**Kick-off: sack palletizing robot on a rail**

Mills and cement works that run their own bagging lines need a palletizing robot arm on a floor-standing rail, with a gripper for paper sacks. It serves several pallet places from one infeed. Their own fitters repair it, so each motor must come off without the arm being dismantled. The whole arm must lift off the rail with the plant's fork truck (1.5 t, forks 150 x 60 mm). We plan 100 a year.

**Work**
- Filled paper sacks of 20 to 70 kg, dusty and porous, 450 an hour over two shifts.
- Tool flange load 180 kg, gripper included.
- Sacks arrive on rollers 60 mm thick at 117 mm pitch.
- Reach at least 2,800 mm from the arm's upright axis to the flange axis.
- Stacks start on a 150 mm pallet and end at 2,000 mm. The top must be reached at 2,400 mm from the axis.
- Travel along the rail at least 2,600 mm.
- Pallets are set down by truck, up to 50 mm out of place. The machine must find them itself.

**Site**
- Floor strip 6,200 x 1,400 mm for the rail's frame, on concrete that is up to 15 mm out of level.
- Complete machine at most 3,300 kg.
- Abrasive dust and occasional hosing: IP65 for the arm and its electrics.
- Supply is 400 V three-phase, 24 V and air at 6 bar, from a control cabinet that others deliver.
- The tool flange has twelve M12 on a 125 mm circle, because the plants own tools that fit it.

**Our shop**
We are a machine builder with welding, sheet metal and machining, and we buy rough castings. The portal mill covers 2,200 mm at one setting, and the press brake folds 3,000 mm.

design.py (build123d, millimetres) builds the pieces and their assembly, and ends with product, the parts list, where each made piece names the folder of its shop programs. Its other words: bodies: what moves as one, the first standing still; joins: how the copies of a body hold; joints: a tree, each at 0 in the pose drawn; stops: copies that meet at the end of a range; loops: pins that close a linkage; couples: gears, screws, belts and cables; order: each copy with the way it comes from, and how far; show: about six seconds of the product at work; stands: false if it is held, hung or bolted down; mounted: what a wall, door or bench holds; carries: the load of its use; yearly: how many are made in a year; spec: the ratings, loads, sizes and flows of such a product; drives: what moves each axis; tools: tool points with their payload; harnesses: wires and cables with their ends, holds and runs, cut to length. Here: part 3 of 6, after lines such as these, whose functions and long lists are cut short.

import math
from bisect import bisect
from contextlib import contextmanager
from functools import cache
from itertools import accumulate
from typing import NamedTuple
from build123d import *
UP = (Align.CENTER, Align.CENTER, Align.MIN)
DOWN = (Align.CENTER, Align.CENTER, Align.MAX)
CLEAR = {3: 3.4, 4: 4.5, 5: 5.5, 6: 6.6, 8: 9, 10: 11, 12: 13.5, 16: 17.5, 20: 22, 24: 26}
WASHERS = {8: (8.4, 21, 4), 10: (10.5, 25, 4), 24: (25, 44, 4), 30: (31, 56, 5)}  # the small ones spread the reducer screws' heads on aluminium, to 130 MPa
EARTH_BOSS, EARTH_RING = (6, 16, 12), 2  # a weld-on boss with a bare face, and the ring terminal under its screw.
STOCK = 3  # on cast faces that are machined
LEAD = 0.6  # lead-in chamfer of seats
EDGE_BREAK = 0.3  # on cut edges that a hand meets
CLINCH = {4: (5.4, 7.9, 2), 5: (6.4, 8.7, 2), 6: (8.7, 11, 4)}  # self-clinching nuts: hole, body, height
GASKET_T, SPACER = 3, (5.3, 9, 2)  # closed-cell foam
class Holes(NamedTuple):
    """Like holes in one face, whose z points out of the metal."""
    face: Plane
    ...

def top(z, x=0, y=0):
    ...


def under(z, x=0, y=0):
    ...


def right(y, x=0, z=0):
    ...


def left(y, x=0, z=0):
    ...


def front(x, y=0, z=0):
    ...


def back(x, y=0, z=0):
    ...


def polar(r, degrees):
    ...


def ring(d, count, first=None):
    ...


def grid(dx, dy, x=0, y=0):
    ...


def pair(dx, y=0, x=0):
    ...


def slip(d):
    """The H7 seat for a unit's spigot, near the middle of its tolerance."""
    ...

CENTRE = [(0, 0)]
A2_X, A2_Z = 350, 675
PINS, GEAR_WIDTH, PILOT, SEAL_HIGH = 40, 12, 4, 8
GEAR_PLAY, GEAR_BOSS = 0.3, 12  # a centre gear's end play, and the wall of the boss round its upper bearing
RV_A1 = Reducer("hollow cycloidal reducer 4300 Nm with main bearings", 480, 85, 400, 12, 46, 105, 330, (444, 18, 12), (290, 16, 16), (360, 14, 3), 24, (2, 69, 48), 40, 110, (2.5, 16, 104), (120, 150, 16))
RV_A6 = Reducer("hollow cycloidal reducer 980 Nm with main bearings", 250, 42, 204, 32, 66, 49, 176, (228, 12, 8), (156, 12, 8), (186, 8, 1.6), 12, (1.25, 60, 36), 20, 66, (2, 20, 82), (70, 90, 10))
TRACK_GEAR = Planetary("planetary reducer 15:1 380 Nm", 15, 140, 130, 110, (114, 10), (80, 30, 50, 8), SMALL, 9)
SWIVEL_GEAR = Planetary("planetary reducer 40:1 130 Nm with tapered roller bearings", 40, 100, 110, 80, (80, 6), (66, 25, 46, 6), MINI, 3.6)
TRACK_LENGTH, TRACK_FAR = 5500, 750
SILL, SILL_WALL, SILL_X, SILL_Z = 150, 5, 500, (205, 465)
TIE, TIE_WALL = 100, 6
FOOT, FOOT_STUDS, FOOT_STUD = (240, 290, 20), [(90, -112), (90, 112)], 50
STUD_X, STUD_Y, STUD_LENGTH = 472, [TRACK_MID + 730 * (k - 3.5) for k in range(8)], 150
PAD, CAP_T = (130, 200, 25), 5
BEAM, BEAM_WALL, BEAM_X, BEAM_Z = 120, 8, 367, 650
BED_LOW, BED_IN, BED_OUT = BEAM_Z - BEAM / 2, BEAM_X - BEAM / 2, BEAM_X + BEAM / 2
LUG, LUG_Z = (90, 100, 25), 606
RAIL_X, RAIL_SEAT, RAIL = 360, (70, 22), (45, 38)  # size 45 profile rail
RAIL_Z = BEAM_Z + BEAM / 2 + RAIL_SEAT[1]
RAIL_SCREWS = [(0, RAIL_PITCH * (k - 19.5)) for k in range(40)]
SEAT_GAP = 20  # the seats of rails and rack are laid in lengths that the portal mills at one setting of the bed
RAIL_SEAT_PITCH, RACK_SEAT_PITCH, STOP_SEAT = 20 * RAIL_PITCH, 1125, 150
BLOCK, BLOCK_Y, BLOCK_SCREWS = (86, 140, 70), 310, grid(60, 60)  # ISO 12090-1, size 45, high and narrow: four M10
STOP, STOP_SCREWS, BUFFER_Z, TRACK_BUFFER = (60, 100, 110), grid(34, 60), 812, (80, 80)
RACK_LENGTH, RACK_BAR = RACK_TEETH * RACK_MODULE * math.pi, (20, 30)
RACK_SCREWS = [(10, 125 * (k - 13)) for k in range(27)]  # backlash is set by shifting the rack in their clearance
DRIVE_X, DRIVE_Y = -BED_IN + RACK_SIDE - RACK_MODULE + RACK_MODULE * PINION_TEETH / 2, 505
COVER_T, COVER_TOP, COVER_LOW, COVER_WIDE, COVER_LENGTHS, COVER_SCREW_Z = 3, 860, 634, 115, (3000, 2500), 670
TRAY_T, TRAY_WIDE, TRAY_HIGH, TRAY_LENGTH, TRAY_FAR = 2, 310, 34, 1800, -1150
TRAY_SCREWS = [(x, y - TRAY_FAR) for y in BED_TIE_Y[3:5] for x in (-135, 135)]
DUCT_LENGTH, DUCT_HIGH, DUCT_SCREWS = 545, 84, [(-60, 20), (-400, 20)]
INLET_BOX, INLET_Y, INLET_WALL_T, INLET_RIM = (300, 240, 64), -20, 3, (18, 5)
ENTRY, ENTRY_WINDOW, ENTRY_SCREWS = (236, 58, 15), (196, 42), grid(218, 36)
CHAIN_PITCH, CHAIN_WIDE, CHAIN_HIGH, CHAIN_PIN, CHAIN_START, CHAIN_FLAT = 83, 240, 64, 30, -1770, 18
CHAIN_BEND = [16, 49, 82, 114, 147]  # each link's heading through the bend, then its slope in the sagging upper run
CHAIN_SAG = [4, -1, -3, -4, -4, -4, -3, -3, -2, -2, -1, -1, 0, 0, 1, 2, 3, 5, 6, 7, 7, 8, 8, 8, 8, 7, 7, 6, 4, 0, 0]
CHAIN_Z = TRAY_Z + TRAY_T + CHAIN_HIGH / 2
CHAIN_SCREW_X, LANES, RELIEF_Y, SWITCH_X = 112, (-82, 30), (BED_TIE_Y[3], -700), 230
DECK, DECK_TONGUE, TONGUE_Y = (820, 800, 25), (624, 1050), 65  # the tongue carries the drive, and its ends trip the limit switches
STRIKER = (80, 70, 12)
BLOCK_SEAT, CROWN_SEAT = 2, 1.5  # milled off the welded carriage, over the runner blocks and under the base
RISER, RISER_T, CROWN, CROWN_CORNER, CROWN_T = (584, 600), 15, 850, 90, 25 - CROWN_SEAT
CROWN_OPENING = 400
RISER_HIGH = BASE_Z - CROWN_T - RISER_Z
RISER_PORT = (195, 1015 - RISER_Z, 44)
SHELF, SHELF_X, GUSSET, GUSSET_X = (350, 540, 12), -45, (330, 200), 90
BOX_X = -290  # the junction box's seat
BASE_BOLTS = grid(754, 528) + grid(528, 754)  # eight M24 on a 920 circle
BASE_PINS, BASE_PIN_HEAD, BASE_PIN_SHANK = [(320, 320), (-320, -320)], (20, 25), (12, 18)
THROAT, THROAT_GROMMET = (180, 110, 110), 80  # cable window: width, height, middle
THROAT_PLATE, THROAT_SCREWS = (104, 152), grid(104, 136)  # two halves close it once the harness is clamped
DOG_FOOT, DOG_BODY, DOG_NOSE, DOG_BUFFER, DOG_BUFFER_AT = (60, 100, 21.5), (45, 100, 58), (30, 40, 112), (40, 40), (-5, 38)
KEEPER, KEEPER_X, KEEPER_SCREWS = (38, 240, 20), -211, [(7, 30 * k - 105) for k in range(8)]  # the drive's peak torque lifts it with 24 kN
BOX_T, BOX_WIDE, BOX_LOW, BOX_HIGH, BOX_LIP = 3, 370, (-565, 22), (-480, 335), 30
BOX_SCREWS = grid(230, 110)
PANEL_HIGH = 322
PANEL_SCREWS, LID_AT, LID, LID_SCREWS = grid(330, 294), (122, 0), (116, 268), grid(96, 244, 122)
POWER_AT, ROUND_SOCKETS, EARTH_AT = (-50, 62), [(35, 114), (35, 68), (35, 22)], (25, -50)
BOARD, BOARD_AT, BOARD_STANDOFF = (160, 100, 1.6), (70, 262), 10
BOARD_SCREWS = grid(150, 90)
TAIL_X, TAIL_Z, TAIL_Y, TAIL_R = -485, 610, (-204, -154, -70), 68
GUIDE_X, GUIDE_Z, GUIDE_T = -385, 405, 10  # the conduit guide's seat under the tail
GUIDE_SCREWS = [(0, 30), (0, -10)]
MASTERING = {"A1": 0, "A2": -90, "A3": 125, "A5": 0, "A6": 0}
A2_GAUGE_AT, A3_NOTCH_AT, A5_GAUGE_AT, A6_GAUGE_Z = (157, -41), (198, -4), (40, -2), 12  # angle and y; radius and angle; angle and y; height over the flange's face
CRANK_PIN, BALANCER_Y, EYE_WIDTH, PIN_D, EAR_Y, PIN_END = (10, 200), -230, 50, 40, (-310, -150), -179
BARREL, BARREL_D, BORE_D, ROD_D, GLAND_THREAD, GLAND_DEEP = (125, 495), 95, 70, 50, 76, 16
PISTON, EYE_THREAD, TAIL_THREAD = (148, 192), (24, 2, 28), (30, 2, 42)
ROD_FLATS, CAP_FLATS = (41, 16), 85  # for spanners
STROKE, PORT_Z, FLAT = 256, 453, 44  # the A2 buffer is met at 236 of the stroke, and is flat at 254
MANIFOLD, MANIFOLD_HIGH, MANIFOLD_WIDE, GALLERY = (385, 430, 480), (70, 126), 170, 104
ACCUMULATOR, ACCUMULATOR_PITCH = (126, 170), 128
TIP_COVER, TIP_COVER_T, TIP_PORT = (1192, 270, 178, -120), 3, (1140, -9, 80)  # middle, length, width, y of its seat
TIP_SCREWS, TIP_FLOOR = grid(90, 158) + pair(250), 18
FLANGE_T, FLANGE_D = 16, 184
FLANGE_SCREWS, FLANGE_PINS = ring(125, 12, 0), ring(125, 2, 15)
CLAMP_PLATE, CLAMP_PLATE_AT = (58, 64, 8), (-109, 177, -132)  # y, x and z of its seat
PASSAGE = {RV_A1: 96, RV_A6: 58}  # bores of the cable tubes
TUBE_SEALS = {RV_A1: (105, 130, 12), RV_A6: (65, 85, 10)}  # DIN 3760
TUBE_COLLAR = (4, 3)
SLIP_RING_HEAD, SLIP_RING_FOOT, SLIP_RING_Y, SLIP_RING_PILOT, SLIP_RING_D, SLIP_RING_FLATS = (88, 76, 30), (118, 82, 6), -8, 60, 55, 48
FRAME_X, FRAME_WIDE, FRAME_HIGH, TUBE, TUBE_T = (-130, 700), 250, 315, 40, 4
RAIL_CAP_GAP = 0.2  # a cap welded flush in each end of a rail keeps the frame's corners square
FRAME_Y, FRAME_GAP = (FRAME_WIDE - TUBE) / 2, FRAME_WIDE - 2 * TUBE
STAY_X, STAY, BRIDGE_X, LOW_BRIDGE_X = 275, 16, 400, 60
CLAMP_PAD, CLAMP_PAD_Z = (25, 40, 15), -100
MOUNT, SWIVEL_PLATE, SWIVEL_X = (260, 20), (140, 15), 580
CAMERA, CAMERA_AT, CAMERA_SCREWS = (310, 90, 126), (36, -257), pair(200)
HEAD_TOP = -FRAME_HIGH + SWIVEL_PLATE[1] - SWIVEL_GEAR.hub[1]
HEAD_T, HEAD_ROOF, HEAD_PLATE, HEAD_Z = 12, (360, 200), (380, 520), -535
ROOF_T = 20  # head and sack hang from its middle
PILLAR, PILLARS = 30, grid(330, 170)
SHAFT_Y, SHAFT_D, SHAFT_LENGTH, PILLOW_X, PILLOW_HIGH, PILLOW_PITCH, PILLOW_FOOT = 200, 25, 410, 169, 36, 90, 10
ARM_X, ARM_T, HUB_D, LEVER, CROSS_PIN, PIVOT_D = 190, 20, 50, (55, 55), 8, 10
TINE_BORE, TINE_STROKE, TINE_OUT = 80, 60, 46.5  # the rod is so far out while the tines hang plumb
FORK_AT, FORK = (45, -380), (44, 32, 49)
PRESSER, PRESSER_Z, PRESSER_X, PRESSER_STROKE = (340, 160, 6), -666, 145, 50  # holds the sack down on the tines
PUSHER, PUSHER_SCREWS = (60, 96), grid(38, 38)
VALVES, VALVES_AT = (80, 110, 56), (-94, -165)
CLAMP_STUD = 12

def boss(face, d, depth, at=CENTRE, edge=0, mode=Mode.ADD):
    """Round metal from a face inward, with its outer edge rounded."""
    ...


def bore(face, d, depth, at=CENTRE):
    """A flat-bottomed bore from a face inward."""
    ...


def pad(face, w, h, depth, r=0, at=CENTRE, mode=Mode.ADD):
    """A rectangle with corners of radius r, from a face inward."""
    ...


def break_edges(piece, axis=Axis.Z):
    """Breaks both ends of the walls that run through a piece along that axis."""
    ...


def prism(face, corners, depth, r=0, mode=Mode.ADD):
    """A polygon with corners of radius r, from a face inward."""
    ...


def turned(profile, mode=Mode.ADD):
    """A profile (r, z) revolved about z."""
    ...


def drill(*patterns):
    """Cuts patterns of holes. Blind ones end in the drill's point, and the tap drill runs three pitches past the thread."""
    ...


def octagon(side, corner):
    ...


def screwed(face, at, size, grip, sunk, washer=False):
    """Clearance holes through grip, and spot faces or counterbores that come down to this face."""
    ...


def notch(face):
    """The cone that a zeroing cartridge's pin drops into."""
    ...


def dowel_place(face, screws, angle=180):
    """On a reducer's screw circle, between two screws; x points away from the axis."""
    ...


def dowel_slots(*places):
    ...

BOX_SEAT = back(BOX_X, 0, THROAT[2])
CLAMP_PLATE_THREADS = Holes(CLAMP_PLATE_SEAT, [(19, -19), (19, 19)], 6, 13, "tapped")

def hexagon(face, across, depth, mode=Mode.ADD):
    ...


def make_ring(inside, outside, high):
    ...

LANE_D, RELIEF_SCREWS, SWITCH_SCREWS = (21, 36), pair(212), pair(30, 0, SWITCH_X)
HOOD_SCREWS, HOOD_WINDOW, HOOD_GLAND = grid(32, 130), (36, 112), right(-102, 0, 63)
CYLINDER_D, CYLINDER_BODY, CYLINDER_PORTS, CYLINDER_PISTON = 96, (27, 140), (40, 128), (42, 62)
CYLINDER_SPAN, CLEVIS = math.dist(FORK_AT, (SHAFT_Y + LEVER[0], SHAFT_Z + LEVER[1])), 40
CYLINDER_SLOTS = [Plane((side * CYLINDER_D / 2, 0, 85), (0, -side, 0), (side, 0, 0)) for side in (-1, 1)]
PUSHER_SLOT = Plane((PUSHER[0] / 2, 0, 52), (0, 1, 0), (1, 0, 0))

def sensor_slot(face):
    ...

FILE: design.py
@cache
def make_tine_cylinder():
    """Along z from its rear eye; push-in fittings on +y."""
    (rear, nose), (low, high), r = CYLINDER_BODY, CYLINDER_PISTON, TINE_BORE / 2
    with BuildPart() as barrel:
        turned([(0, rear), (CYLINDER_D / 2, rear), (CYLINDER_D / 2, nose), (20, nose), (20, nose + 20), (8, nose + 20), (8, high + TINE_STROKE), (r, high + TINE_STROKE), (r, low), (0, low)])
        boss(front(9.85), 26, 19.7)
        pad(top(rear), 19.7, 26, rear)
        bore(front(10), PIVOT_D + 0.06, 20)
        boss(left(CYLINDER_D / 2 + 12), 12, 16, [(0, -z) for z in CYLINDER_PORTS])
        for slot in CYLINDER_SLOTS:
            sensor_slot(slot)
    return barrel.part


@cache
def make_tine_piston():
    r, (low, high) = TINE_BORE / 2 - 0.04, (z + TINE_OUT for z in CYLINDER_PISTON)
    with BuildPart() as rod:
        turned([(0, low), (r, low), (r, high), (7.96, high), (7.96, CYLINDER_SPAN - 40), (0, CYLINDER_SPAN - 40)])
        pad(top(CYLINDER_SPAN + 14), CLEVIS, 26, 56, 3)
        pad(top(CYLINDER_SPAN + 14), ARM_T + 0.6, 30, 42, mode=Mode.SUBTRACT)
        bore(front(CLEVIS / 2, 0, CYLINDER_SPAN), PIVOT_D + 0.06, CLEVIS)
    return rod.part


PUSHER_THREADS = Holes(under(0), PUSHER_SCREWS, 5, 10, "tapped")
PUSHER_ROD_THREAD = Holes(under(PRESSER_Z - HEAD_Z), CENTRE, 8, 12, "tapped")
PUSHER_PORTS = (12, 76)


@cache
def make_pusher():
    with BuildPart() as barrel:
        pad(top(PUSHER[1]), PUSHER[0], PUSHER[0], PUSHER[1], 6)
        turned([(0, 0), (8, 0), (8, 18), (20, 18), (20, 32 + PRESSER_STROKE), (0, 32 + PRESSER_STROKE)], Mode.SUBTRACT)
        boss(right(-PUSHER[0] / 2 - 14), 12, 14, [(0, z) for z in PUSHER_PORTS])
        sensor_slot(PUSHER_SLOT)
        drill(PUSHER_THREADS)
    return barrel.part


@cache
def make_pusher_piston():
    low, tip = 18 + PRESSER_STROKE, PRESSER_Z - HEAD_Z
    with BuildPart() as rod:
        turned([(0, tip), (7.96, tip), (7.96, low), (19.96, low), (19.96, low + 14), (0, low + 14)])
        drill(PUSHER_ROD_THREAD)
    return rod.part


VALVE_THREADS = Holes(under(0), [(0, -40), (0, 40)], 5, 10, "tapped")
VALVE_INLETS = left(VALVES[1] / 2 + 12, 0, 12)
VALVE_PORTS = [(x, y) for y in (-39, -13, 13, 39) for x in (-22, 6)]  # the presser's valve has the last four: two outlets each way
VALVE_INPUTS = [right(-VALVES[1] / 2 - 8, x, 12) for x in (20, 0, -20)]


@cache
def make_valve_terminal():
    with BuildPart() as valves:
        pad(top(22), *VALVES[:2], 22, 3)
        pad(top(VALVES[2]), VALVES[0] - 4, 24, VALVES[2] - 22, 2, [(0, y) for x, y in VALVE_PORTS[:4:2]])
        pad(top(VALVES[2], 0, 26), VALVES[0] - 4, 50, VALVES[2] - 22, 2)
        boss(back(-VALVES[0] / 2 - 20, 20, 38), 24, 24, edge=3)  # the regulator's knob
        for socket in VALVE_INPUTS:
            boss(socket, 10, 8)
        boss(top(VALVES[2] + 10), 12, 10, VALVE_PORTS)
        boss(VALVE_INLETS, 14, 12, pair(30))
        drill(VALVE_THREADS)
    return valves.part


@cache
def make_pillow_block():
    """Hangs from z = 0; the shaft runs along x."""
    with BuildPart() as block:
        pad(top(0), 20, PILLOW_PITCH + 22, PILLOW_FOOT, 8)
        pad(top(0), 18, 64, PILLOW_HIGH)
        boss(front(9, 0, -PILLOW_HIGH), 64, 18)
        boss(front(10.5, 0, -PILLOW_HIGH), 33, 21)
        bore(front(16, 0, -PILLOW_HIGH), SHAFT_D, 32)
        drill(Holes(top(0), [(0, -PILLOW_PITCH / 2), (0, PILLOW_PITCH / 2)], CLEAR[8], PILLOW_FOOT))
    return block.part


# ---------------------------------------------------------------- Sawn, cut and folded pieces
def box_section(face, side, wall, length):
    """Cold-formed square tube, from a face inward."""
    pad(face, side, side, length, 2 * wall)
    pad(face, side - 2 * wall, side - 2 * wall, length, wall, mode=Mode.SUBTRACT)


class Fold(NamedTuple):
    """Sheet of one section: the middle line of its thickness on a face, from which it runs inward. The inner radius is one thickness."""
    face: Plane
    line: list
    t: float
    length: float


def fold(f):
    with BuildSketch(f.face) as profile:
        with BuildLine():
            FilletPolyline(*f.line, radius=1.5 * f.t)
        trace(line_width=f.t)
    extrude(profile.sketch, f.length, dir=-f.face.z_dir)


def break_fold(piece, f):
    """Breaks the edges of a folded sheet's two ends and two lips."""
    cut = [face for face in piece.faces() if abs(face.normal_at().dot(f.face.z_dir)) > 0.999 or abs(face.area - f.t * f.length) < 0.01]
    chamfer([edge for face in cut for edge in face.edges()], EDGE_BREAK)


def clinched(h):
    """The holes for self-clinching nuts that carry these threads behind a thin sheet."""
    return h._replace(d=CLINCH[h.d][0])


# ---- Underframe and bed
POST_HIGH, LEG_HIGH, SILL_TIE = SILL_Z[1] - SILL_Z[0] - SILL, SILL_Z[0] - SILL / 2 - FOOT[2], 2 * SILL_X - SILL

PAD_THREAD = Holes(top(PAD[2]), [(STUD_X - SILL_X, 0)], 24, PAD[2], "tapped through")
COVER_PITCH = 500
BEAM_THREADS = Holes(front(BEAM / 2, 0, COVER_SCREW_Z - BEAM_Z), [(COVER_PITCH * k, 0) for k in range(-5, 6)], 6, BEAM_WALL, "tapped through")
TIE_THREADS = [Holes(top(TIE / 2), at, size, TIE_WALL, "tapped through") for at, size in ((pair(270) + RELIEF_SCREWS, 6), (SWITCH_SCREWS, 5))]
RAIL_THREADS = Holes(top(0, 0, RAIL_SEAT_PITCH / 2), RAIL_SCREWS[:20], 12, RAIL_SEAT[1], "tapped through")
RACK_THREADS = Holes(top(0), RACK_SCREWS[9:18], 8, 18, "tapped")
STOP_SEAT_THREADS = Holes(top(0), STOP_SCREWS, 12, RAIL_SEAT[1] + STOCK, "tapped through")
STOP_HOLES = Holes(top(STOP[2]), STOP_SCREWS, CLEAR[12], STOP[2])
STOP_THREAD = Holes(right(-STOP[1] / 2, 0, BUFFER_Z - RAIL_Z - STOCK), CENTRE, 12, 16, "tapped")


@cache
def make_sill():
    with BuildPart() as sill:
        box_section(left(TRACK_LENGTH / 2), SILL, SILL_WALL, TRACK_LENGTH)
        break_edges(sill, Axis.Y)
    return sill.part


@cache
def make_sill_cap():
    with BuildPart() as cap:
        pad(top(CAP_T), SILL - 4, SILL - 4, CAP_T, 8)
    return cap.part


@cache
def make_post():
    with BuildPart() as post:
        box_section(top(POST_HIGH), SILL, SILL_WALL, POST_HIGH)
    return post.part


@cache
def make_leg():
    with BuildPart() as leg:
        box_section(top(LEG_HIGH), SILL, SILL_WALL, LEG_HIGH)
    return leg.part


@cache
def make_sill_tie():
    with BuildPart() as tie:
        box_section(front(SILL_TIE / 2), TIE, TIE_WALL, SILL_TIE)
    return tie.part


@cache
def make_foot_plate():
    with BuildPart() as plate:
        pad(top(FOOT[2]), *FOOT, 10)
        with Locations(*FOOT_STUDS):
            Hole(CLEAR[24] / 2)
    return plate.part


@cache
def make_levelling_pad():
    with BuildPart() as plate:
        pad(top(PAD[2]), *PAD, 5)
        drill(PAD_THREAD)
    return plate.part


@cache
def make_bed_beam():
    with BuildPart() as beam:
        box_section(left(TRACK_LENGTH / 2), BEAM, BEAM_WALL, TRACK_LENGTH)
        break_edges(beam, Axis.Y)
        drill(BEAM_THREADS)
    return beam.part


@cache
def make_beam_cap():
    with BuildPart() as cap:
        pad(top(CAP_T), BEAM - 6, BEAM - 6, CAP_T, 13)
    return cap.part


@cache
def make_bed_tie():
    with BuildPart() as tie:
        box_section(front(BED_IN), TIE, TIE_WALL, 2 * BED_IN)
        drill(*TIE_THREADS)
    return tie.part


@cache
def make_lug():
    with BuildPart() as lug:
        pad(top(LUG[2]), *LUG, 3)
        Hole(CLEAR[24] / 2)
    return lug.part


@cache
def make_rail_seat():
    """Milled on the welded bed; what is left of the stock along one edge is the rail's datum shoulder."""
    with BuildPart() as bar:
        Box(RAIL_SEAT[0], RAIL_SEAT_PITCH - SEAT_GAP, RAIL_SEAT[1], align=DOWN)
        pad(top(STOCK, -(RAIL_SEAT[0] + RAIL[0]) / 4), (RAIL_SEAT[0] - RAIL[0]) / 2, RAIL_SEAT_PITCH - SEAT_GAP, STOCK)
        drill(RAIL_THREADS)
    return bar.part


@cache
def make_rack_seat():
    with BuildPart() as bar:
        Box(RACK_BAR[0], RACK_SEAT_PITCH - SEAT_GAP, RACK_BAR[1], align=(Align.MIN, Align.CENTER, Align.MAX))
        drill(RACK_THREADS)
    return bar.part


@cache
def make_stop_seat():
    with BuildPart() as bar:
        pad(top(0, 0, (STOP_SEAT - STOP[1]) / 2), RAIL_SEAT[0], STOP_SEAT, RAIL_SEAT[1] + STOCK)
        drill(STOP_SEAT_THREADS)
    return bar.part


@cache
def make_stop_post():
    with BuildPart() as post:
        Box(*STOP, align=UP)
        drill(STOP_HOLES, STOP_THREAD)
    return post.part


def cover_fold(length):
    line = [(COVER_T - COVER_WIDE, COVER_TOP - COVER_T / 2), (COVER_T / 2, COVER_TOP - COVER_T / 2), (COVER_T / 2, COVER_LOW)]
    return Fold(right(-length / 2, 0, -COVER_SCREW_Z), line, COVER_T, length)


def cover_holes(length):
    return Holes(front(COVER_T), [(COVER_PITCH * (k + 0.5) - length / 2, 0) for k in range(length // COVER_PITCH)], 8, COVER_T)


def rail_cover(length):
    with BuildPart() as cover:
        fold(cover_fold(length))
        break_fold(cover, cover_fold(length))
        drill(cover_holes(length))
    return cover.part


@cache
def make_far_cover():
    return rail_cover(COVER_LENGTHS[0])


@cache
def make_near_cover():
    return rail_cover(COVER_LENGTHS[1])


def channel(wide, web, rim):
    return [(-wide / 2, rim), (-wide / 2, web), (wide / 2, web), (wide / 2, rim)]


TRAY_FOLD = Fold(right(-TRAY_LENGTH), channel(TRAY_WIDE - TRAY_T, TRAY_T / 2, TRAY_HIGH), TRAY_T, TRAY_LENGTH)
TRAY_HOLES = Holes(top(TRAY_T), TRAY_SCREWS + [(x, RELIEF_Y[0] - TRAY_FAR) for x, y in RELIEF_SCREWS] + pair(2 * CHAIN_SCREW_X, CHAIN_START - CHAIN_PITCH / 2 - TRAY_FAR), CLEAR[6], TRAY_T)
TRAY_NUTS = [Holes(front(TRAY_WIDE / 2), DUCT_SCREWS, 4, TRAY_T), Holes(back(-TRAY_WIDE / 2), [(-y, z) for y, z in DUCT_SCREWS], 4, TRAY_T)]
TRAY_EARTH = Holes(top(TRAY_T), [(110, RELIEF_Y[0] + 28 - TRAY_FAR)], EARTH_BOSS[1] + 8, TRAY_T)  # round the bed's earthing boss
DUCT_FOLD = Fold(right(-DUCT_LENGTH), channel(TRAY_WIDE + TRAY_T, DUCT_HIGH - TRAY_T / 2, 8), TRAY_T, DUCT_LENGTH)
DUCT_HOLES = [Holes(h.face.offset(TRAY_T), h.at, CLEAR[4], TRAY_T) for h in TRAY_NUTS]
INLET, INLET_X = (TRAY_WIDE - 4 * TRAY_T, DUCT_HIGH - 2 * TRAY_T - 1, 5), 75
INLET_THREADS = Holes(top(INLET[2]), [(INLET_X + v, u) for u, v in HOOD_SCREWS], 4, INLET[2], "tapped through")
# Beside the motors' connector each service has a socket of its own, in two staggered rows
INLETS = {name: (piece, (18 * k - 128, 14 * (-1) ** k)) for k, (name, piece) in enumerate([
    ("air", "Air inlet"), ("swivel power", "Motor socket"), ("Ethernet", "Ethernet socket"), ("tool", "Round socket"),
    ("swivel signal", "Round socket"), ("track signal", "Round socket"), ("data", "Round socket")])}
INLET_Z, INLET_END = TRAY_T + INLET_BOX[2] / 2, INLET_Y - INLET_BOX[1]
INLET_FOLD = Fold(top(TRAY_T + INLET_BOX[2]), channel(INLET_BOX[0] - INLET_WALL_T, INLET_END + INLET_WALL_T / 2, INLET_Y), INLET_WALL_T, INLET_BOX[2])
ENTRY_NUTS = Holes(right(INLET_END, 0, INLET_Z), ENTRY_SCREWS, 5, INLET_WALL_T)
RIM_OPENING, RIM_MIDDLE = ([size - k * INLET_RIM[0] for size in INLET_BOX[:2]] for k in (2, 1))
RIM_THREADS = Holes(top(INLET_RIM[1]), grid(*RIM_MIDDLE) + grid(RIM_MIDDLE[0] / 3, RIM_MIDDLE[1]) + pair(RIM_MIDDLE[0]), 5, INLET_RIM[1], "tapped through")
SOCKET_HOLE = 20.3


@cache
def make_chain_tray():
    with BuildPart() as tray:
        fold(TRAY_FOLD)
        drill(TRAY_HOLES, TRAY_EARTH, *map(clinched, TRAY_NUTS))
    return tray.part


@cache
def make_duct_hood():
    with BuildPart() as hood:
        fold(DUCT_FOLD)
        drill(*DUCT_HOLES)
    return hood.part


@cache
def make_inlet_plate():
    """Closes the duct, and carries the sockets for the cabinet's cables and its air."""
    with BuildPart() as plate:
        pad(top(INLET[2], 0, (INLET_BOX[2] - INLET[1]) / 2), *INLET)
        pad(top(INLET[2]), *HOOD_WINDOW[::-1], INLET[2], 1, [(INLET_X, 0)], Mode.SUBTRACT)
        drill(INLET_THREADS, Holes(top(INLET[2]), [at for _, at in INLETS.values()], SOCKET_HOLE, INLET[2]))
    return plate.part


@cache
def make_inlet_wall():
    with BuildPart() as wall:
        fold(INLET_FOLD)
        pad(ENTRY_NUTS.face, *ENTRY_WINDOW, INLET_WALL_T, 3, mode=Mode.SUBTRACT)
        drill(clinched(ENTRY_NUTS))
    return wall.part


@cache
def make_inlet_rim():
    with BuildPart() as rim:
        pad(RIM_THREADS.face, *INLET_BOX[:2], INLET_RIM[1], 3)
        pad(RIM_THREADS.face, *RIM_OPENING, INLET_RIM[1], 8, mode=Mode.SUBTRACT)
        drill(RIM_THREADS)
    return rim.part


@cache
def make_inlet_gasket():
    return frame_gasket((0, 0), INLET_BOX[:2], RIM_OPENING, RIM_THREADS.at)


@cache
def make_inlet_lid():
    with BuildPart() as lid:
        pad(top(TRAY_T), INLET_BOX[0] - 2, INLET_BOX[1] - 2, TRAY_T, 8)
        drill(Holes(top(TRAY_T), RIM_THREADS.at, CLEAR[5], TRAY_T))
    return lid.part


# ---- Carriage
def planetary_seat(face, p, depth):
    return [Holes(face, CENTRE, slip(p.spigot), depth, "seat"), Holes(face, grid(p.screws[0], p.screws[0]), p.screws[1], depth, "tapped through")]


BLOCKS = grid(2 * RAIL_X, 2 * BLOCK_Y)
DECK_CUTS = [*planetary_seat(top(DECK[2], DRIVE_X, DRIVE_Y), TRACK_GEAR, DECK[2]), Holes(top(DECK[2]), [(x + u, y + v) for x, y in BLOCKS for u, v in BLOCK_SCREWS], CLEAR[10], DECK[2])]
BLOCK_SHOULDERS = {1: RAIL_X - BLOCK[0] / 2, -1: RAIL_X - BLOCK[0] / 2 - 2}  # the blocks of one rail lie against theirs
CROWN_CUTS = [Holes(top(CROWN_T), BASE_BOLTS, 24, CROWN_T, "tapped through"), Holes(top(CROWN_T), BASE_PINS, BASE_PIN_SHANK[0], CROWN_T, "reamed through")]


def chain_pivots(headings):
    """y and z of each pivot, from the fixed end on."""
    steps = [polar(CHAIN_PITCH, 180 - a) for a in headings]
    return list(accumulate(steps, lambda p, s: (p[0] + s[0], p[1] + s[1]), initial=(CHAIN_START, CHAIN_Z)))


CHAIN = [0] * CHAIN_FLAT + CHAIN_BEND + [180 - slope for slope in CHAIN_SAG]
CHAIN_END = chain_pivots(CHAIN)[-1]
SHELF_Z, SHELF_Y = CHAIN_END[1] - CHAIN_HIGH / 2, -RISER[1] / 2
SHELF_HOLES = Holes(under(-SHELF[2], 0, CHAIN_END[0] - CHAIN_PITCH / 2 - SHELF_Y), pair(2 * CHAIN_SCREW_X), CLEAR[6], SHELF[2])
SHELF_THREADS = Holes(top(0, 0, RELIEF_Y[1] - SHELF_Y), RELIEF_SCREWS, 6, SHELF[2], "tapped through")
SHELF_CLAMP = Holes(top(0, -190, -310), CENTRE, 10, SHELF[2], "tapped through")


@cache
def make_deck():
    with BuildPart() as deck:
        with BuildSketch() as plan:
            Rectangle(*DECK[:2])
            with Locations((0, TONGUE_Y)):
                Rectangle(*DECK_TONGUE)
            fillet(plan.vertices(), 6)
        extrude(amount=DECK[2])
        for side, x in BLOCK_SHOULDERS.items():
            pad(top(BLOCK_SEAT, side * (x + 60)), 120, DECK[1] + 20, BLOCK_SEAT, mode=Mode.SUBTRACT)
        break_edges(deck)
        drill(*DECK_CUTS)
    return deck.part


@cache
def make_striker_plate():
    with BuildPart() as plate:
        pad(top(STRIKER[2]), *STRIKER, 5)
    return plate.part


@cache
def make_crown_plate():
    with BuildPart() as plate:
        prism(top(CROWN_T), octagon(CROWN, CROWN_CORNER), CROWN_T, 20)
        break_edges(plate)
        Hole(CROWN_OPENING / 2)
        drill(*CROWN_CUTS)
    return plate.part


@cache
def make_riser_end():
    with BuildPart() as wall:
        pad(top(RISER_T, 0, RISER_HIGH / 2), RISER[0], RISER_HIGH, RISER_T)
        with Locations(RISER_PORT[:2]):
            Hole(RISER_PORT[2] / 2)
    return wall.part


@cache
def make_riser_side():
    with BuildPart() as wall:
        pad(top(RISER_T, 0, RISER_HIGH / 2), RISER[1] - 2 * RISER_T, RISER_HIGH, RISER_T)
    return wall.part


@cache
def make_chain_shelf():
    with BuildPart() as shelf:
        pad(top(0, SHELF_X, -SHELF[1] / 2), *SHELF, 3)
        break_edges(shelf)
        drill(SHELF_HOLES, SHELF_THREADS, SHELF_CLAMP)
    return shelf.part


@cache
def make_gusset():
    with BuildPart() as gusset:
        prism(top(SHELF[2] / 2), [(0, 0), (0, -GUSSET[1]), (20, -GUSSET[1]), (GUSSET[0], -20), (GUSSET[0], 0)], SHELF[2])
    return gusset.part


# ---- Junction box, in the base's coordinates
BOX_LEAN = math.degrees(math.atan2(BOX_HIGH[1] - BOX_LOW[1], BOX_HIGH[0] - BOX_LOW[0]))
LIP_X, LIP_Z = polar(BOX_LIP, BOX_LEAN)
BOX_FOLD = Fold(right(BOX_T - BOX_WIDE / 2), [
    (BOX_LOW[0] + LIP_X, BOX_LOW[1] + LIP_Z), BOX_LOW, (BOX_X - BOX_T / 2, BOX_LOW[1]), (BOX_X - BOX_T / 2, BOX_HIGH[1]), BOX_HIGH,
    (BOX_HIGH[0] - LIP_X, BOX_HIGH[1] - LIP_Z)], BOX_T, BOX_WIDE - 2 * BOX_T)
PANEL_SEAT = Plane(((BOX_LOW[0] + BOX_HIGH[0]) / 2, 0, (BOX_LOW[1] + BOX_HIGH[1]) / 2), (0, -1, 0), (-LIP_Z, 0, LIP_X)).offset(BOX_T / 2)
BOX_INSIDE, BOARD_SEAT = BOX_SEAT.offset(BOX_T), back(BOX_X - BOX_T, -BOARD_AT[0], BOARD_AT[1])
WRAP_HOLES = Holes(BOX_INSIDE, BOX_SCREWS, CLEAR[8], BOX_T)
WRAP_NUTS, BOARD_THREADS = Holes(PANEL_SEAT, PANEL_SCREWS, 5, BOX_T), Holes(BOARD_SEAT, BOARD_SCREWS, 3, BOX_T, "tapped through")
SOCKET_NUTS, LID_NUTS, PANEL_EARTH = Holes(top(BOX_T, *POWER_AT), HOOD_SCREWS, 4, BOX_T), Holes(top(BOX_T), LID_SCREWS, 5, BOX_T), Holes(top(BOX_T), [EARTH_AT], 6, BOX_T)
SOCKET_HOLES, LID_WINDOW = Holes(top(BOX_T), ROUND_SOCKETS, SOCKET_HOLE, BOX_T), (LID[0] - 36, LID[1] - 44)


@cache
def make_box_wrap():
    with BuildPart() as wrap:
        fold(BOX_FOLD)
        pad(BOX_INSIDE, *THROAT[:2], BOX_T, 25, mode=Mode.SUBTRACT)
        drill(Holes(BOX_INSIDE, THROAT_SCREWS, CLEAR[5], BOX_T), WRAP_HOLES, clinched(WRAP_NUTS), BOARD_THREADS)
    return wrap.part


@cache
def make_throat_plate():
    with BuildPart() as plate:
        pad(top(BOX_T, THROAT_PLATE[0] / 2 + 0.1), *THROAT_PLATE, BOX_T, 2)
        Hole(THROAT_GROMMET / 2)
        drill(Holes(top(BOX_T), THROAT_SCREWS[1:3], CLEAR[5], BOX_T))
    return plate.part


@cache
def make_box_side():
    with BuildPart() as side:
        with BuildSketch():
            Polygon(*BOX_FOLD.line[1:-1], align=None)
            offset(amount=BOX_T / 2, kind=Kind.INTERSECTION)
        extrude(amount=BOX_T)
        fillet(side.edges().filter_by(Axis.Z), 2 * BOX_T)
    return side.part


@cache
def make_box_panel():
    with BuildPart() as panel:
        pad(top(BOX_T), BOX_WIDE, PANEL_HIGH, BOX_T, 4)
        break_edges(panel)
        pad(top(BOX_T, *POWER_AT), *HOOD_WINDOW, BOX_T, 1, mode=Mode.SUBTRACT)
        pad(top(BOX_T, *LID_AT), *LID_WINDOW, BOX_T, 8, mode=Mode.SUBTRACT)
        drill(Holes(top(BOX_T), PANEL_SCREWS, CLEAR[5], BOX_T), SOCKET_HOLES, *map(clinched, (SOCKET_NUTS, LID_NUTS, PANEL_EARTH)))
    return panel.part


def frame_gasket(middle, outside, window, spacers):
    with BuildPart() as gasket:
        pad(top(GASKET_T, *middle), *outside, GASKET_T, 8)
        pad(top(GASKET_T, *middle), *window, GASKET_T, 8, mode=Mode.SUBTRACT)
        drill(Holes(top(GASKET_T), spacers, SPACER[1], GASKET_T))
    return gasket.part


@cache
def make_panel_gasket():
    return frame_gasket((0, 0), (BOX_WIDE, PANEL_HIGH), (BOX_WIDE - 18, PANEL_HIGH - 52), PANEL_SCREWS)


@cache
def make_lid_gasket():
    return frame_gasket(LID_AT, LID, LID_WINDOW, LID_SCREWS)


@cache
def make_converter_lid():
    with BuildPart() as lid:
        pad(top(BOX_T, *LID_AT), *LID, BOX_T, 8)
        drill(Holes(top(BOX_T), LID_SCREWS, CLEAR[5], BOX_T))
    return lid.part


@cache
def make_converter_board():
    with BuildPart() as board:
        Box(*BOARD, align=UP)
        with Locations(*BOARD_SCREWS):
            Hole(1.6)
    return board.part


@cache
def make_standoff():
    with BuildPart() as standoff:
        hexagon(top(BOARD_STANDOFF), 5.5, BOARD_STANDOFF)
        Cylinder(1.5, BOX_T, align=DOWN)
        bore(top(BOARD_STANDOFF), 3, 7)
    return standoff.part


# ---- Small pieces of the arm
GUIDE_FOLD = Fold(front(40), [(-300, -GUIDE_T / 2), (75, -GUIDE_T / 2), (75, -52)], GUIDE_T, 80)
GUIDE_HOLES = Holes(under(-GUIDE_T), GUIDE_SCREWS, CLEAR[8], GUIDE_T)
GUIDE_CLAMP = Holes(top(0, 0, -270), CENTRE, 10, GUIDE_T, "tapped through")
FLANGE_CUTS = [
    *screwed(under(9), RV_A6.hub_ring, 8, FLANGE_T - 9, 9), Holes(under(0), FLANGE_SCREWS, 12, FLANGE_T, "tapped through"),
    Holes(under(0), FLANGE_PINS, 9.97, FLANGE_T, "reamed through")]
FLANGE_NOTCH = notch(Plane(Rot(0, 0, 90 - MASTERING["A6"]) * front(FLANGE_D / 2, 0, A6_GAUGE_Z).location))
FLANGE_DOWEL = dowel_place(top(FLANGE_T), RV_A6.hub_screws)
FLANGE_PILOT, FLANGE_RECESS = (80, 6), (76, 3.5)
WRIST_CLAMP = Holes(top(CLAMP_PLATE[2], -15, 20), CENTRE, 8, CLAMP_PLATE[2], "tapped through")
DOG_THREADS = [Holes(side(0, *DOG_BUFFER_AT).offset(DOG_FOOT[1] / 2), CENTRE, 8, CLAMP_STUD + 2, "tapped") for side in (right, left)]
KEEPER_HOLES = Holes(top(KEEPER[2]), KEEPER_SCREWS, CLEAR[10], KEEPER[2])


@cache
def make_stop_dog():
    with BuildPart() as dog:
        Box(*DOG_FOOT, align=UP)
        for size in (DOG_BODY, DOG_NOSE):
            with Locations(((size[0] - DOG_FOOT[0]) / 2, 0)):
                Box(*size, align=UP)
        drill(*DOG_THREADS)
    return dog.part


@cache
def make_dog_keeper():
    with BuildPart() as keeper:
        pad(top(KEEPER[2]), *KEEPER, 6)
        drill(KEEPER_HOLES)
    return keeper.part


@cache
def make_clamp_plate():
    with BuildPart() as plate:
        pad(top(CLAMP_PLATE[2]), *CLAMP_PLATE, 6)
        drill(WRIST_CLAMP, Holes(top(CLAMP_PLATE[2]), CLAMP_PLATE_THREADS.at, CLEAR[6], CLAMP_PLATE[2]))
    return plate.part


@cache
def make_conduit_guide():
    with BuildPart() as guide:
        fold(GUIDE_FOLD)
        break_fold(guide, GUIDE_FOLD)
        drill(GUIDE_HOLES, GUIDE_CLAMP)
    return guide.part


@cache
def make_tip_cover():
    with BuildPart() as cover:
        with BuildSketch():
            SlotOverall(*TIP_COVER[1:3])
            with Locations((TIP_PORT[0] - TIP_COVER[0], TIP_PORT[1])):
                Circle(TIP_PORT[2] / 2, mode=Mode.SUBTRACT)
            with Locations(*TIP_SCREWS):
                Circle(CLEAR[5] / 2, mode=Mode.SUBTRACT)
        extrude(amount=TIP_COVER_T)
    return cover.part


@cache
def make_tip_gasket():
    length, width = TIP_COVER[1:3]
    with BuildPart() as gasket:
        with BuildSketch():
            SlotOverall(length, width)
            SlotOverall(length - 40, width - 40, mode=Mode.SUBTRACT)
            with Locations(*TIP_SCREWS):
                Circle(SPACER[1] / 2, mode=Mode.SUBTRACT)
        extrude(amount=GASKET_T)
    return gasket.part


SEAL_Z = {rv: rv.ball_z[1] + rv.ball[2] + GEAR_PLAY + 2 for rv in TUBE_SEALS}
# Interference and length of the land in the hub. A1's is pressed in
TUBE_LANDS = {RV_A1: (0.09, 38), RV_A6: (-0.08, 34)}
SEAL_LEADS = {RV_A1: (2.75, 6), RV_A6: (2, 4.5)}


def tube_steps(rv):
    """From the collar up: the land, the pilot in the carrier, and the seal's track, which passes hub and centre gear untouched, with its lead-in."""
    (press, land), (drop, lead), (wide, high) = TUBE_LANDS[rv], SEAL_LEADS[rv], TUBE_COLLAR
    r, track, pilot = rv.bore / 2, TUBE_SEALS[rv][0] / 2, rv.length + rv.ball_z[0] - 1
    end = rv.length + SEAL_Z[rv] + TUBE_SEALS[rv][2] - 0.5
    return [(r + wide, -high), (r + wide, 0), (r + press / 2, 0), (r + press / 2, land), (r - 0.03, land), (r - 0.03, pilot - 2), (track, pilot), (track, end - lead), (track - drop, end)]


def make_tube_seal(rv):
    inside, outside, high = TUBE_SEALS[rv]
    return make_ring(inside - 0.4, outside + 0.2, high)


def cable_tube(rv):
    r, steps = PASSAGE[rv] / 2, tube_steps(rv)
    with BuildPart() as tube:
        turned([(r, steps[0][1]), *steps, (r, steps[-1][1])])
    return tube.part


@cache
def make_a1_cable_tube():
    return cable_tube(RV_A1)


@cache
def make_a6_cable_tube():
    return cable_tube(RV_A6)


@cache
def make_tool_flange():
    passage, pilot, hub, r, rim = PASSAGE[RV_A6] / 2, FLANGE_PILOT[0] / 2, slip(RV_A6.hub) / 2, FLANGE_D / 2, FLANGE_T + PILOT
    recess, floor = FLANGE_RECESS[0] / 2, FLANGE_T - FLANGE_RECESS[1]
    with BuildPart() as flange:
        turned([(passage, FLANGE_PILOT[1]), (pilot, FLANGE_PILOT[1]), (pilot, LEAD), (pilot + LEAD, 0), (r - LEAD, 0), (r, LEAD), (r, rim - LEAD), (r - LEAD, rim),
                (hub + LEAD, rim), (hub, rim - LEAD), (hub, FLANGE_T), (recess, FLANGE_T), (recess, floor), (passage, floor)])
        drill(*FLANGE_CUTS, FLANGE_NOTCH)
        dowel_slots(FLANGE_DOWEL)
    return flange.part


# ---- Counterbalance
COLLAR, RELIEF, BORE_LEAD = 12, (1.5, 4), (1.6, 6)
BALANCER_RUN = (A2_X - CRANK_PIN[1] - TAIL_X, A2_Z + CRANK_PIN[0] - TAIL_Z)
BALANCER_SPAN = math.hypot(*BALANCER_RUN)
FOOT_EYE, ROD_EYE = (62, 64, BARREL[0] - COLLAR, 60), (44, 50, 80, PIN_D)  # radius, width and length of the neck, journal
ROD_END = BALANCER_SPAN - ROD_EYE[2]
ROD_NECK = ROD_END - ROD_FLATS[1]  # the flats lie on a neck, which passes the seals untouched
# ISO 12240-1 spherical plain bearings, by bore: outside, widths of the outer and the inner ring; diameter and width of the DIN 472 circlip's groove
EYE_BEARINGS = {FOOT_EYE[3]: (90, 36, 44, 93.5, 3.15), PIN_D: (62, 22, 28, 65, 2.15)}
FOOT_BUSH, ROD_BUSH = (60.2, 68, 3.9), (40.2, 47, 14)  # distance bushes on both sides of each inner ring
# Pins: head, its flats, each step's diameter and end, and the thread. A nut on a hardened washer draws the tail pin's shoulder against the column: 700 Nm, 150 kN
PIN_HEAD, PIN_PROUD, TAIL_NUT = 10, 0.5, (46, 30)
TAIL_PIN_SIZES = (80, 70, [(FOOT_EYE[3], EYE_WIDTH + 2), (PIN_D, EYE_WIDTH + 48)], TAIL_THREAD)
CRANK_PIN_SIZES = (62, 55, [(PIN_D, PIN_END - EAR_Y[0] + PIN_PROUD)], EYE_THREAD)
TAIL_COVER, TAIL_COVER_THREADS, PULLER_THREAD = (96, 3), Holes(top(PIN_HEAD), ring(44, 2), 6, 10, "tapped"), Holes(top(PIN_HEAD), CENTRE, 10, 16, "tapped")
PORT_SEAT = Holes(back(-FLAT, 0, PORT_Z), CENTRE, 16, 1.5, "counterbore")
SADDLE, SADDLE_GAP, SADDLE_SCREWS = (54, 132, 25), 1, pair(114)  # radius, width and thickness of the strap that draws the manifold onto its O-ring
SADDLE_THREADS = Holes(back(SADDLE_GAP - FLAT), SADDLE_SCREWS, 8, 20, "tapped")
BARREL_PORT = Holes(back(-FLAT, 0, PORT_Z), CENTRE, 8, FLAT - BORE_D / 2 + 2)
CAP_VENT = Holes(under(BARREL[0] - COLLAR), [(0, 29)], 4, PISTON[0] - 5 - BARREL[0] + COLLAR)
GLAND_HOLES = Holes(top(BARREL[1] + COLLAR), pair(70), 8, 6, "blind")
RISER_BORE, LOW_BORE = (MANIFOLD[0] + MANIFOLD[1]) / 2, (FLAT + MANIFOLD_HIGH[0]) / 2
ACCUMULATOR_THREADS = Holes(under(MANIFOLD[0], -GALLERY), [(0, -ACCUMULATOR_PITCH / 2), (0, ACCUMULATOR_PITCH / 2)], 16, 14, "tapped", 1.5)
MANIFOLD_MOUTHS = [right(-MANIFOLD_WIDE / 2, -GALLERY, RISER_BORE), back(-MANIFOLD_HIGH[1], 0, RISER_BORE), top(MANIFOLD[2], -LOW_BORE)]
MANIFOLD_CUTS = [
    *(Holes(face, CENTRE, 8, depth, "blind") for face, depth in zip(MANIFOLD_MOUTHS, (80, MANIFOLD_HIGH[1] - LOW_BORE, MANIFOLD[2] - RISER_BORE))),
    Holes(left(MANIFOLD_WIDE / 2, -GALLERY, RISER_BORE), CENTRE, 8, 92, "blind"), Holes(front(-FLAT, 0, PORT_Z), CENTRE, 8, LOW_BORE - FLAT, "blind"), ACCUMULATOR_THREADS]
MANIFOLD_MOUTHS.append(MANIFOLD_CUTS[3].face)
MANIFOLD_CUTS += [Holes(face, CENTRE, 10, 11, "tapped", 1) for face in MANIFOLD_MOUTHS] + [Holes(back(-MANIFOLD_HIGH[0], 0, PORT_Z), SADDLE_SCREWS, CLEAR[8], MANIFOLD_HIGH[0] - FLAT)]


def threaded_end(shoulder, way, size=EYE_THREAD):
    """A stud on a shoulder; its relief has round corners."""
    (d, _, length), (deep, wide) = size, RELIEF
    with BuildSketch(Plane.XZ) as half:
        Polygon(*[(x, shoulder + way * z) for x, z in ((0, 0), (d / 2, 0), (d / 2, length - 1.5), (d / 2 - 1.5, length), (0, length))][::way], align=None)
        with Locations((d / 2 + deep, shoulder + way * wide / 2)):
            RectangleRounded(4 * deep, wide, deep, mode=Mode.SUBTRACT)
    revolve(half.sketch, Axis.Z)


def spanner_flats(face, across, depth):
    pad(face, 20, 2 * across, depth, at=pair(across + 20), mode=Mode.SUBTRACT)


def screwed_plug(shoulder, way):
    """The profile of the collar and the M76 x 2 thread of a part that closes the barrel."""
    r, collar = GLAND_THREAD / 2, BARREL_D / 2
    return [(x, shoulder + way * z) for x, z in (
        (collar - 2, -COLLAR), (collar, 2 - COLLAR), (collar, 0), (r - RELIEF[0], 0), (r - RELIEF[0], RELIEF[1]), (r, RELIEF[1]), (r, GLAND_DEEP - 1.5), (r - 1.5, GLAND_DEEP),
        (BORE_D / 2 - 0.03, GLAND_DEEP))]


def grooved(r, grooves):
    """The profile of grooves (diameter, start, width) in a face of radius r."""
    return [corner for d, z, wide in grooves for corner in ((r, z), (d / 2, z), (d / 2, z + wide), (r, z + wide))]


GLAND_NOSE, GLAND_NECK = PISTON[1] + STROKE, (32, PORT_Z + 5)  # the nose is necked beside the port, which so stays open
GUIDE_BAND, METAL_GAP = (1.5, 9.7), 0.2  # only the bands touch the bore and the rod
PISTON_SEAL, ROD_SEAL, ROD_WIPER = (BORE_D - 10, BORE_D, 7.3), (ROD_D, ROD_D + 10, 7.3), (ROD_D, ROD_D + 8, 4.8)  # for ISO 5597 and ISO 6195 grooves
PISTON_GROOVES = [(BORE_D - 2 * GUIDE_BAND[0], PISTON[0] + 3.5, GUIDE_BAND[1]), (PISTON_SEAL[0], PISTON[0] + 18, 8), (BORE_D - 2 * GUIDE_BAND[0], PISTON[0] + 31, GUIDE_BAND[1])]
ROD_GROOVES = [*((ROD_D + 2 * GUIDE_BAND[0], GLAND_NOSE + z, GUIDE_BAND[1]) for z in (3, 23)), (ROD_SEAL[1], BARREL[1] - 9, 8), (ROD_WIPER[1], BARREL[1] + 5, 5)]
GLAND_GROOVE, BACK_UP = (64.6, BARREL[1] - 33, 5.8), 1.4


@cache
def make_barrel():
    def mouth(end, way):
        return [(r, end + way * z) for r, z in ((GLAND_THREAD / 2 + 1, 0), (GLAND_THREAD / 2, 1), (GLAND_THREAD / 2, GLAND_DEEP + 2), (BORE_D / 2 + BORE_LEAD[0], GLAND_DEEP + 2),
                                                (BORE_D / 2, GLAND_DEEP + 2 + BORE_LEAD[1]))]

    with BuildPart() as barrel:
        turned([(BARREL_D / 2, BARREL[0]), (BARREL_D / 2, BARREL[1]), *mouth(BARREL[1], -1), *mouth(BARREL[0], 1)[::-1]])
        pad(front(-FLAT, 0, (MANIFOLD[0] + MANIFOLD[2]) / 2), BARREL_D, MANIFOLD[2] - MANIFOLD[0] + 1, 10, mode=Mode.SUBTRACT)
        drill(BARREL_PORT, PORT_SEAT)
    return barrel.part


@cache
def make_barrel_cap():
    with BuildPart() as cap:
        turned([(0, BARREL[0] - COLLAR), *screwed_plug(BARREL[0], 1), (BORE_D / 2 - 0.03, PISTON[0] - 6), (BORE_D / 2 - 1.03, PISTON[0] - 5), (0, PISTON[0] - 5)])
        threaded_end(BARREL[0] - COLLAR, -1)
        spanner_flats(top(BARREL[0]), CAP_FLATS, COLLAR)
        drill(CAP_VENT)
    return cap.part


@cache
def make_gland():
    r, inside, (neck, end) = BORE_D / 2 - 0.03, ROD_D / 2 + METAL_GAP, GLAND_NECK
    with BuildPart() as gland:
        turned([*screwed_plug(BARREL[1], -1), *grooved(r, [GLAND_GROOVE])[::-1], (r, end + 1), (r - 1, end), (neck, end), (neck, GLAND_NOSE), (inside, GLAND_NOSE),
                *grooved(inside, ROD_GROOVES), (inside, BARREL[1] + COLLAR)])
        drill(GLAND_HOLES)
    return gland.part


PISTON_THREAD = Holes(top(PISTON[1]), CENTRE, EYE_THREAD[0], EYE_THREAD[2] + 1, "tapped", EYE_THREAD[1])
PISTON_HOLES = Holes(under(PISTON[0]), pair(44), 10, 10, "blind")  # for a pin spanner

PISTON_LOCK = Holes(left(PISTON_GROOVES[2][0] / 2, 0, PISTON_GROOVES[2][1] + 4), CENTRE, 6, (PISTON_GROOVES[2][0] - EYE_THREAD[0]) / 2 + 1, "tapped through")  # under a guide band


@cache
def make_piston():
    """Its thread is blind, so that no oil passes the seal that way."""
    r, (low, high) = BORE_D / 2 - METAL_GAP, PISTON
    with BuildPart() as piston:
        turned([(0, low), (r - 1, low), (r, low + 1), *grooved(r, PISTON_GROOVES), (r, high - 1), (r - 1, high), (0, high)])
        drill(PISTON_THREAD, PISTON_HOLES, PISTON_LOCK)
    return piston.part


@cache
def make_piston_rod():
    r, (drop, lead) = ROD_D / 2, BORE_LEAD
    with BuildPart() as rod:
        turned([(0, PISTON[1]), (r, PISTON[1]), (r, ROD_NECK - lead), (r - drop, ROD_NECK), (r - drop, ROD_END), (0, ROD_END)])
        spanner_flats(top(ROD_END), *ROD_FLATS)
        threaded_end(PISTON[1], -1)
        threaded_end(ROD_END, 1)
    return rod.part


@cache
def make_manifold():
    (rear, step, end), (low, high) = MANIFOLD, MANIFOLD_HIGH
    with BuildPart() as block:
        prism(right(-MANIFOLD_WIDE / 2), [(-FLAT, rear), (-FLAT, end), (-low, end), (-low, step), (-high, step), (-high, rear)], MANIFOLD_WIDE)
        drill(*MANIFOLD_CUTS)
    return block.part


@cache
def make_manifold_saddle():
    (r, wide, thick), end = SADDLE, SADDLE_GAP - FLAT
    with BuildPart() as saddle:
        with BuildSketch():
            with BuildLine():
                ThreePointArc((0, -r), (r, 0), (0, r))
                Polyline((0, r), (-14, wide / 2), (end, wide / 2), (end, -wide / 2), (-14, -wide / 2), (0, -r))
            make_face()
            with Locations((-FLAT / 2, 0)):
                SlotCenterToCenter(FLAT, BARREL_D, mode=Mode.SUBTRACT)
        extrude(amount=thick / 2, both=True)
        drill(SADDLE_THREADS)
    return saddle.part


@cache
def make_rod_bellows():
    """One cuff grips the gland and one the rod's end."""
    r, start, end = BARREL_D / 2 - 0.2, BARREL[1] + COLLAR, ROD_NECK - BORE_LEAD[1]
    folds = [(r - 4 - 8 * (k % 2), start + 4 + 3.25 * k) for k in range(7)]
    with BuildPart() as bellows:
        turned([(r, start - 10), (r + 2, start - 10), (r + 2, start + 2), *folds, (ROD_D / 2 + 2, end - 4), (ROD_D / 2 + 2, end), (ROD_D / 2, end), (ROD_D / 2, end - 6),
                *((x - 3, z - 0.5) for x, z in folds[::-1]), (r - 7, start), (r, start)])
    return bellows.part


def bearing_seat(journal):
    """The bearing's tight seat, the bore through the shoulder under it, and the circlip's groove over it."""
    d, wide, _, groove, clip = EYE_BEARINGS[journal]
    face = top(EYE_WIDTH / 2)
    return [Holes(face, CENTRE, d - 0.04, (EYE_WIDTH + wide) / 2, "bored"), Holes(face, CENTRE, d - 6, EYE_WIDTH, "faced"), Holes(top(wide / 2 + clip), CENTRE, groove, clip)]


def eye_cuts(neck):
    """The thread, and the set screw that locks it."""
    return [Holes(front(neck), CENTRE, EYE_THREAD[0], EYE_THREAD[2] + 1, "tapped", EYE_THREAD[1]),
            Holes(under(-EYE_WIDTH / 2, neck - 16), CENTRE, 6, (EYE_WIDTH - EYE_THREAD[0]) / 2 + 1, "tapped through")]


@cache
def make_eye_bearing(journal):
    """Its two rings, which tilt 6 degrees in each other, are drawn as one."""
    d, wide, inner = EYE_BEARINGS[journal][:3]
    with BuildPart() as bearing:
        Cylinder(d / 2, wide)
        with BuildPart():
            Sphere(2 * journal / 3)
            Box(d, d, inner, mode=Mode.INTERSECT)
        Hole(journal / 2)
    return bearing.part


def eye(r, wide, neck, journal):
    with BuildPart() as part:
        with BuildSketch() as plan:
            Circle(r)
            Rectangle(neck, wide, align=(Align.MIN, Align.CENTER))
            fillet([v for v in plan.vertices() if 0 < v.X < r], 25)
        extrude(amount=EYE_WIDTH / 2, both=True)
        drill(*bearing_seat(journal), *eye_cuts(neck))
    return part.part


@cache
def make_foot_eye():
    return eye(*FOOT_EYE)


@cache
def make_rod_eye():
    return eye(*ROD_EYE)


@cache
def make_foot_bush():
    return make_ring(*FOOT_BUSH)


@cache
def make_eye_bush():
    return make_ring(*ROD_BUSH)


@cache
def make_tail_cover():
    with BuildPart() as cover:
        Cylinder(TAIL_COVER[0] / 2, TAIL_COVER[1], align=UP)
        drill(Holes(top(TAIL_COVER[1]), TAIL_COVER_THREADS.at, CLEAR[6], TAIL_COVER[1]))
    return cover.part


@cache
def make_nut_cap():
    across, high = TAIL_NUT
    with BuildPart() as cap:
        boss(top(high + 9), WASHERS[30][1], high + 9, edge=3)
        hexagon(under(0), across - 0.2, high + 6, Mode.SUBTRACT)
    return cap.part


def pin_steps(steps):
    """The profile of a pin's shank, from under its head."""
    starts = [0, *(end for d, end in steps)]
    return [corner for (d, end), start in zip(steps, starts) for corner in ((d / 2 - 0.025, -start), (d / 2 - 0.025, 1 - end), (d / 2 - 1.025, -end))]


def shoulder_pin(head, flats, steps, size, holes):
    r = head / 2
    with BuildPart() as pin:
        turned([(0, PIN_HEAD), (r - 2, PIN_HEAD), (r, PIN_HEAD - 2), (r, 0), *pin_steps(steps), (0, -steps[-1][1])])
        threaded_end(-steps[-1][1], -1, size)
        spanner_flats(top(PIN_HEAD), flats, PIN_HEAD)
        drill(holes)
    return pin.part


@cache
def make_tail_pin():
    return shoulder_pin(*TAIL_PIN_SIZES, TAIL_COVER_THREADS)


@cache
def make_crank_pin():
    return shoulder_pin(*CRANK_PIN_SIZES, PULLER_THREAD)


# ---- Tool frame
FRAME_LENGTH, FRAME_POST = FRAME_X[1] - FRAME_X[0], FRAME_HIGH - 2 * TUBE
CAMERA_HOLES = [Holes(side(y, CAMERA_AT[0]), CAMERA_SCREWS, d, TUBE_T + 1) for side, y, d in ((right, -TUBE / 2, CLEAR[6]), (left, TUBE / 2, 12))]
RAIL_VENTS = Holes(right(-TUBE / 2), [(STAY_X, 0), (FRAME_X[1] - 10, 0)], 5, TUBE)
MOUNT_CUTS = [Holes(under(-MOUNT[1]), FLANGE_SCREWS, CLEAR[12], MOUNT[1]), Holes(under(-MOUNT[1]), FLANGE_PINS, 10, MOUNT[1], "reamed through"),
              Holes(under(-MOUNT[1], -110, 42), CENTRE, 10, MOUNT[1], "tapped through")]
SWIVEL_CUTS = planetary_seat(top(0), SWIVEL_GEAR, SWIVEL_PLATE[1])
BRIDGE = (60, 12)
BRIDGE_THREADS = [Holes(top(0), [(0, y)], size, BRIDGE[1], "tapped through") for y, size in ((-60, 10), (45, 8))]


@cache
def make_frame_rail():
    with BuildPart() as rail:
        box_section(front(FRAME_X[1]), TUBE, TUBE_T, FRAME_LENGTH)
        drill(RAIL_VENTS)
    return rail.part


@cache
def make_camera_rail():
    with BuildPart() as rail:
        box_section(front(FRAME_X[1]), TUBE, TUBE_T, FRAME_LENGTH)
        drill(RAIL_VENTS, *CAMERA_HOLES)
    return rail.part


@cache
def make_rail_cap():
    side = TUBE - 2 * (TUBE_T + RAIL_CAP_GAP)
    with BuildPart() as cap:
        pad(top(0), side, side, CAP_T, TUBE_T - RAIL_CAP_GAP)
    return cap.part


@cache
def make_frame_post():
    with BuildPart() as post:
        box_section(top(0), TUBE, TUBE_T, FRAME_POST)
    return post.part


@cache
def make_frame_tie():
    with BuildPart() as tie:
        box_section(left(FRAME_GAP / 2), TUBE, TUBE_T, FRAME_GAP)
    return tie.part


@cache
def make_stay():
    with BuildPart() as stay:
        Box(STAY, STAY, FRAME_POST, align=DOWN)
    return stay.part


@cache
def make_mount_plate():
    with BuildPart() as plate:
        Box(MOUNT[0], FRAME_GAP, MOUNT[1], align=DOWN)
        with BuildSketch():  # its flats turn the slip ring's rotor
            Circle(SLIP_RING_D / 2 + 1)
            Rectangle(2 * SLIP_RING_D, SLIP_RING_FLATS + 0.6, mode=Mode.INTERSECT)
        extrude(amount=-MOUNT[1], mode=Mode.SUBTRACT)
        drill(*MOUNT_CUTS)
    return plate.part


@cache
def make_swivel_plate():
    with BuildPart() as plate:
        Box(SWIVEL_PLATE[0], FRAME_GAP, SWIVEL_PLATE[1], align=DOWN)
        drill(*SWIVEL_CUTS)
    return plate.part


@cache
def make_clamp_bridge():
    with BuildPart() as bridge:
        Box(BRIDGE[0], FRAME_GAP, BRIDGE[1], align=DOWN)
        drill(*BRIDGE_THREADS)
    return bridge.part


CLAMP_PAD_THREAD = Holes(top(0), CENTRE, 10, CLAMP_PAD[2], "tapped through")


@cache
def make_clamp_pad():
    with BuildPart() as clamp_pad:
        Box(*CLAMP_PAD, align=DOWN)
        drill(CLAMP_PAD_THREAD)
    return clamp_pad.part


# ---- Gripper head
PILLAR_HIGH, FORK_SLOT, FORK_SCREWS = HEAD_TOP - ROOF_T - HEAD_Z, (20, 14), [(0, -9), (0, 9)]
ROOF_CUTS = [
    Holes(top(0), CENTRE, 20, ROOF_T, "reamed through"), Holes(top(0), ring(SWIVEL_GEAR.hub[2], 6), CLEAR[6], ROOF_T), Holes(top(0), PILLARS, CLEAR[8], ROOF_T),
    Holes(top(0), [(0, side * FORK_AT[0] + y) for side in (-1, 1) for x, y in FORK_SCREWS], 6, ROOF_T, "tapped through")]
PILLOWS, PUSHERS = grid(2 * PILLOW_X, 2 * SHAFT_Y), pair(2 * PRESSER_X)
PILLOW_THREADS = Holes(top(0), [(x, y + side * PILLOW_PITCH / 2) for x, y in PILLOWS for side in (-1, 1)], 8, HEAD_T, "tapped through")
HEAD_CLAMP = Holes(top(0, -172, 125), CENTRE, 8, HEAD_T, "tapped through")
HEAD_CUTS = [
    PILLOW_THREADS, HEAD_CLAMP, Holes(top(0), PILLARS, CLEAR[8], HEAD_T),
    Holes(top(0), [(x + u, v) for x, y in PUSHERS for u, v in PUSHER_SCREWS] + [(VALVES_AT[0] + u, VALVES_AT[1] + v) for u, v in VALVE_THREADS.at], CLEAR[5], HEAD_T)]
PILLAR_THREADS = [Holes(face, CENTRE, 8, 20, "tapped") for face in (top(PILLAR_HIGH), under(0))]
FORK_CUTS = [Holes(top(0), FORK_SCREWS, CLEAR[6], FORK_SLOT[1]), Holes(front(FORK[0] / 2, 0, FORK_AT[1] - HEAD_TOP + ROOF_T), CENTRE, PIVOT_D, FORK[0], "reamed through")]
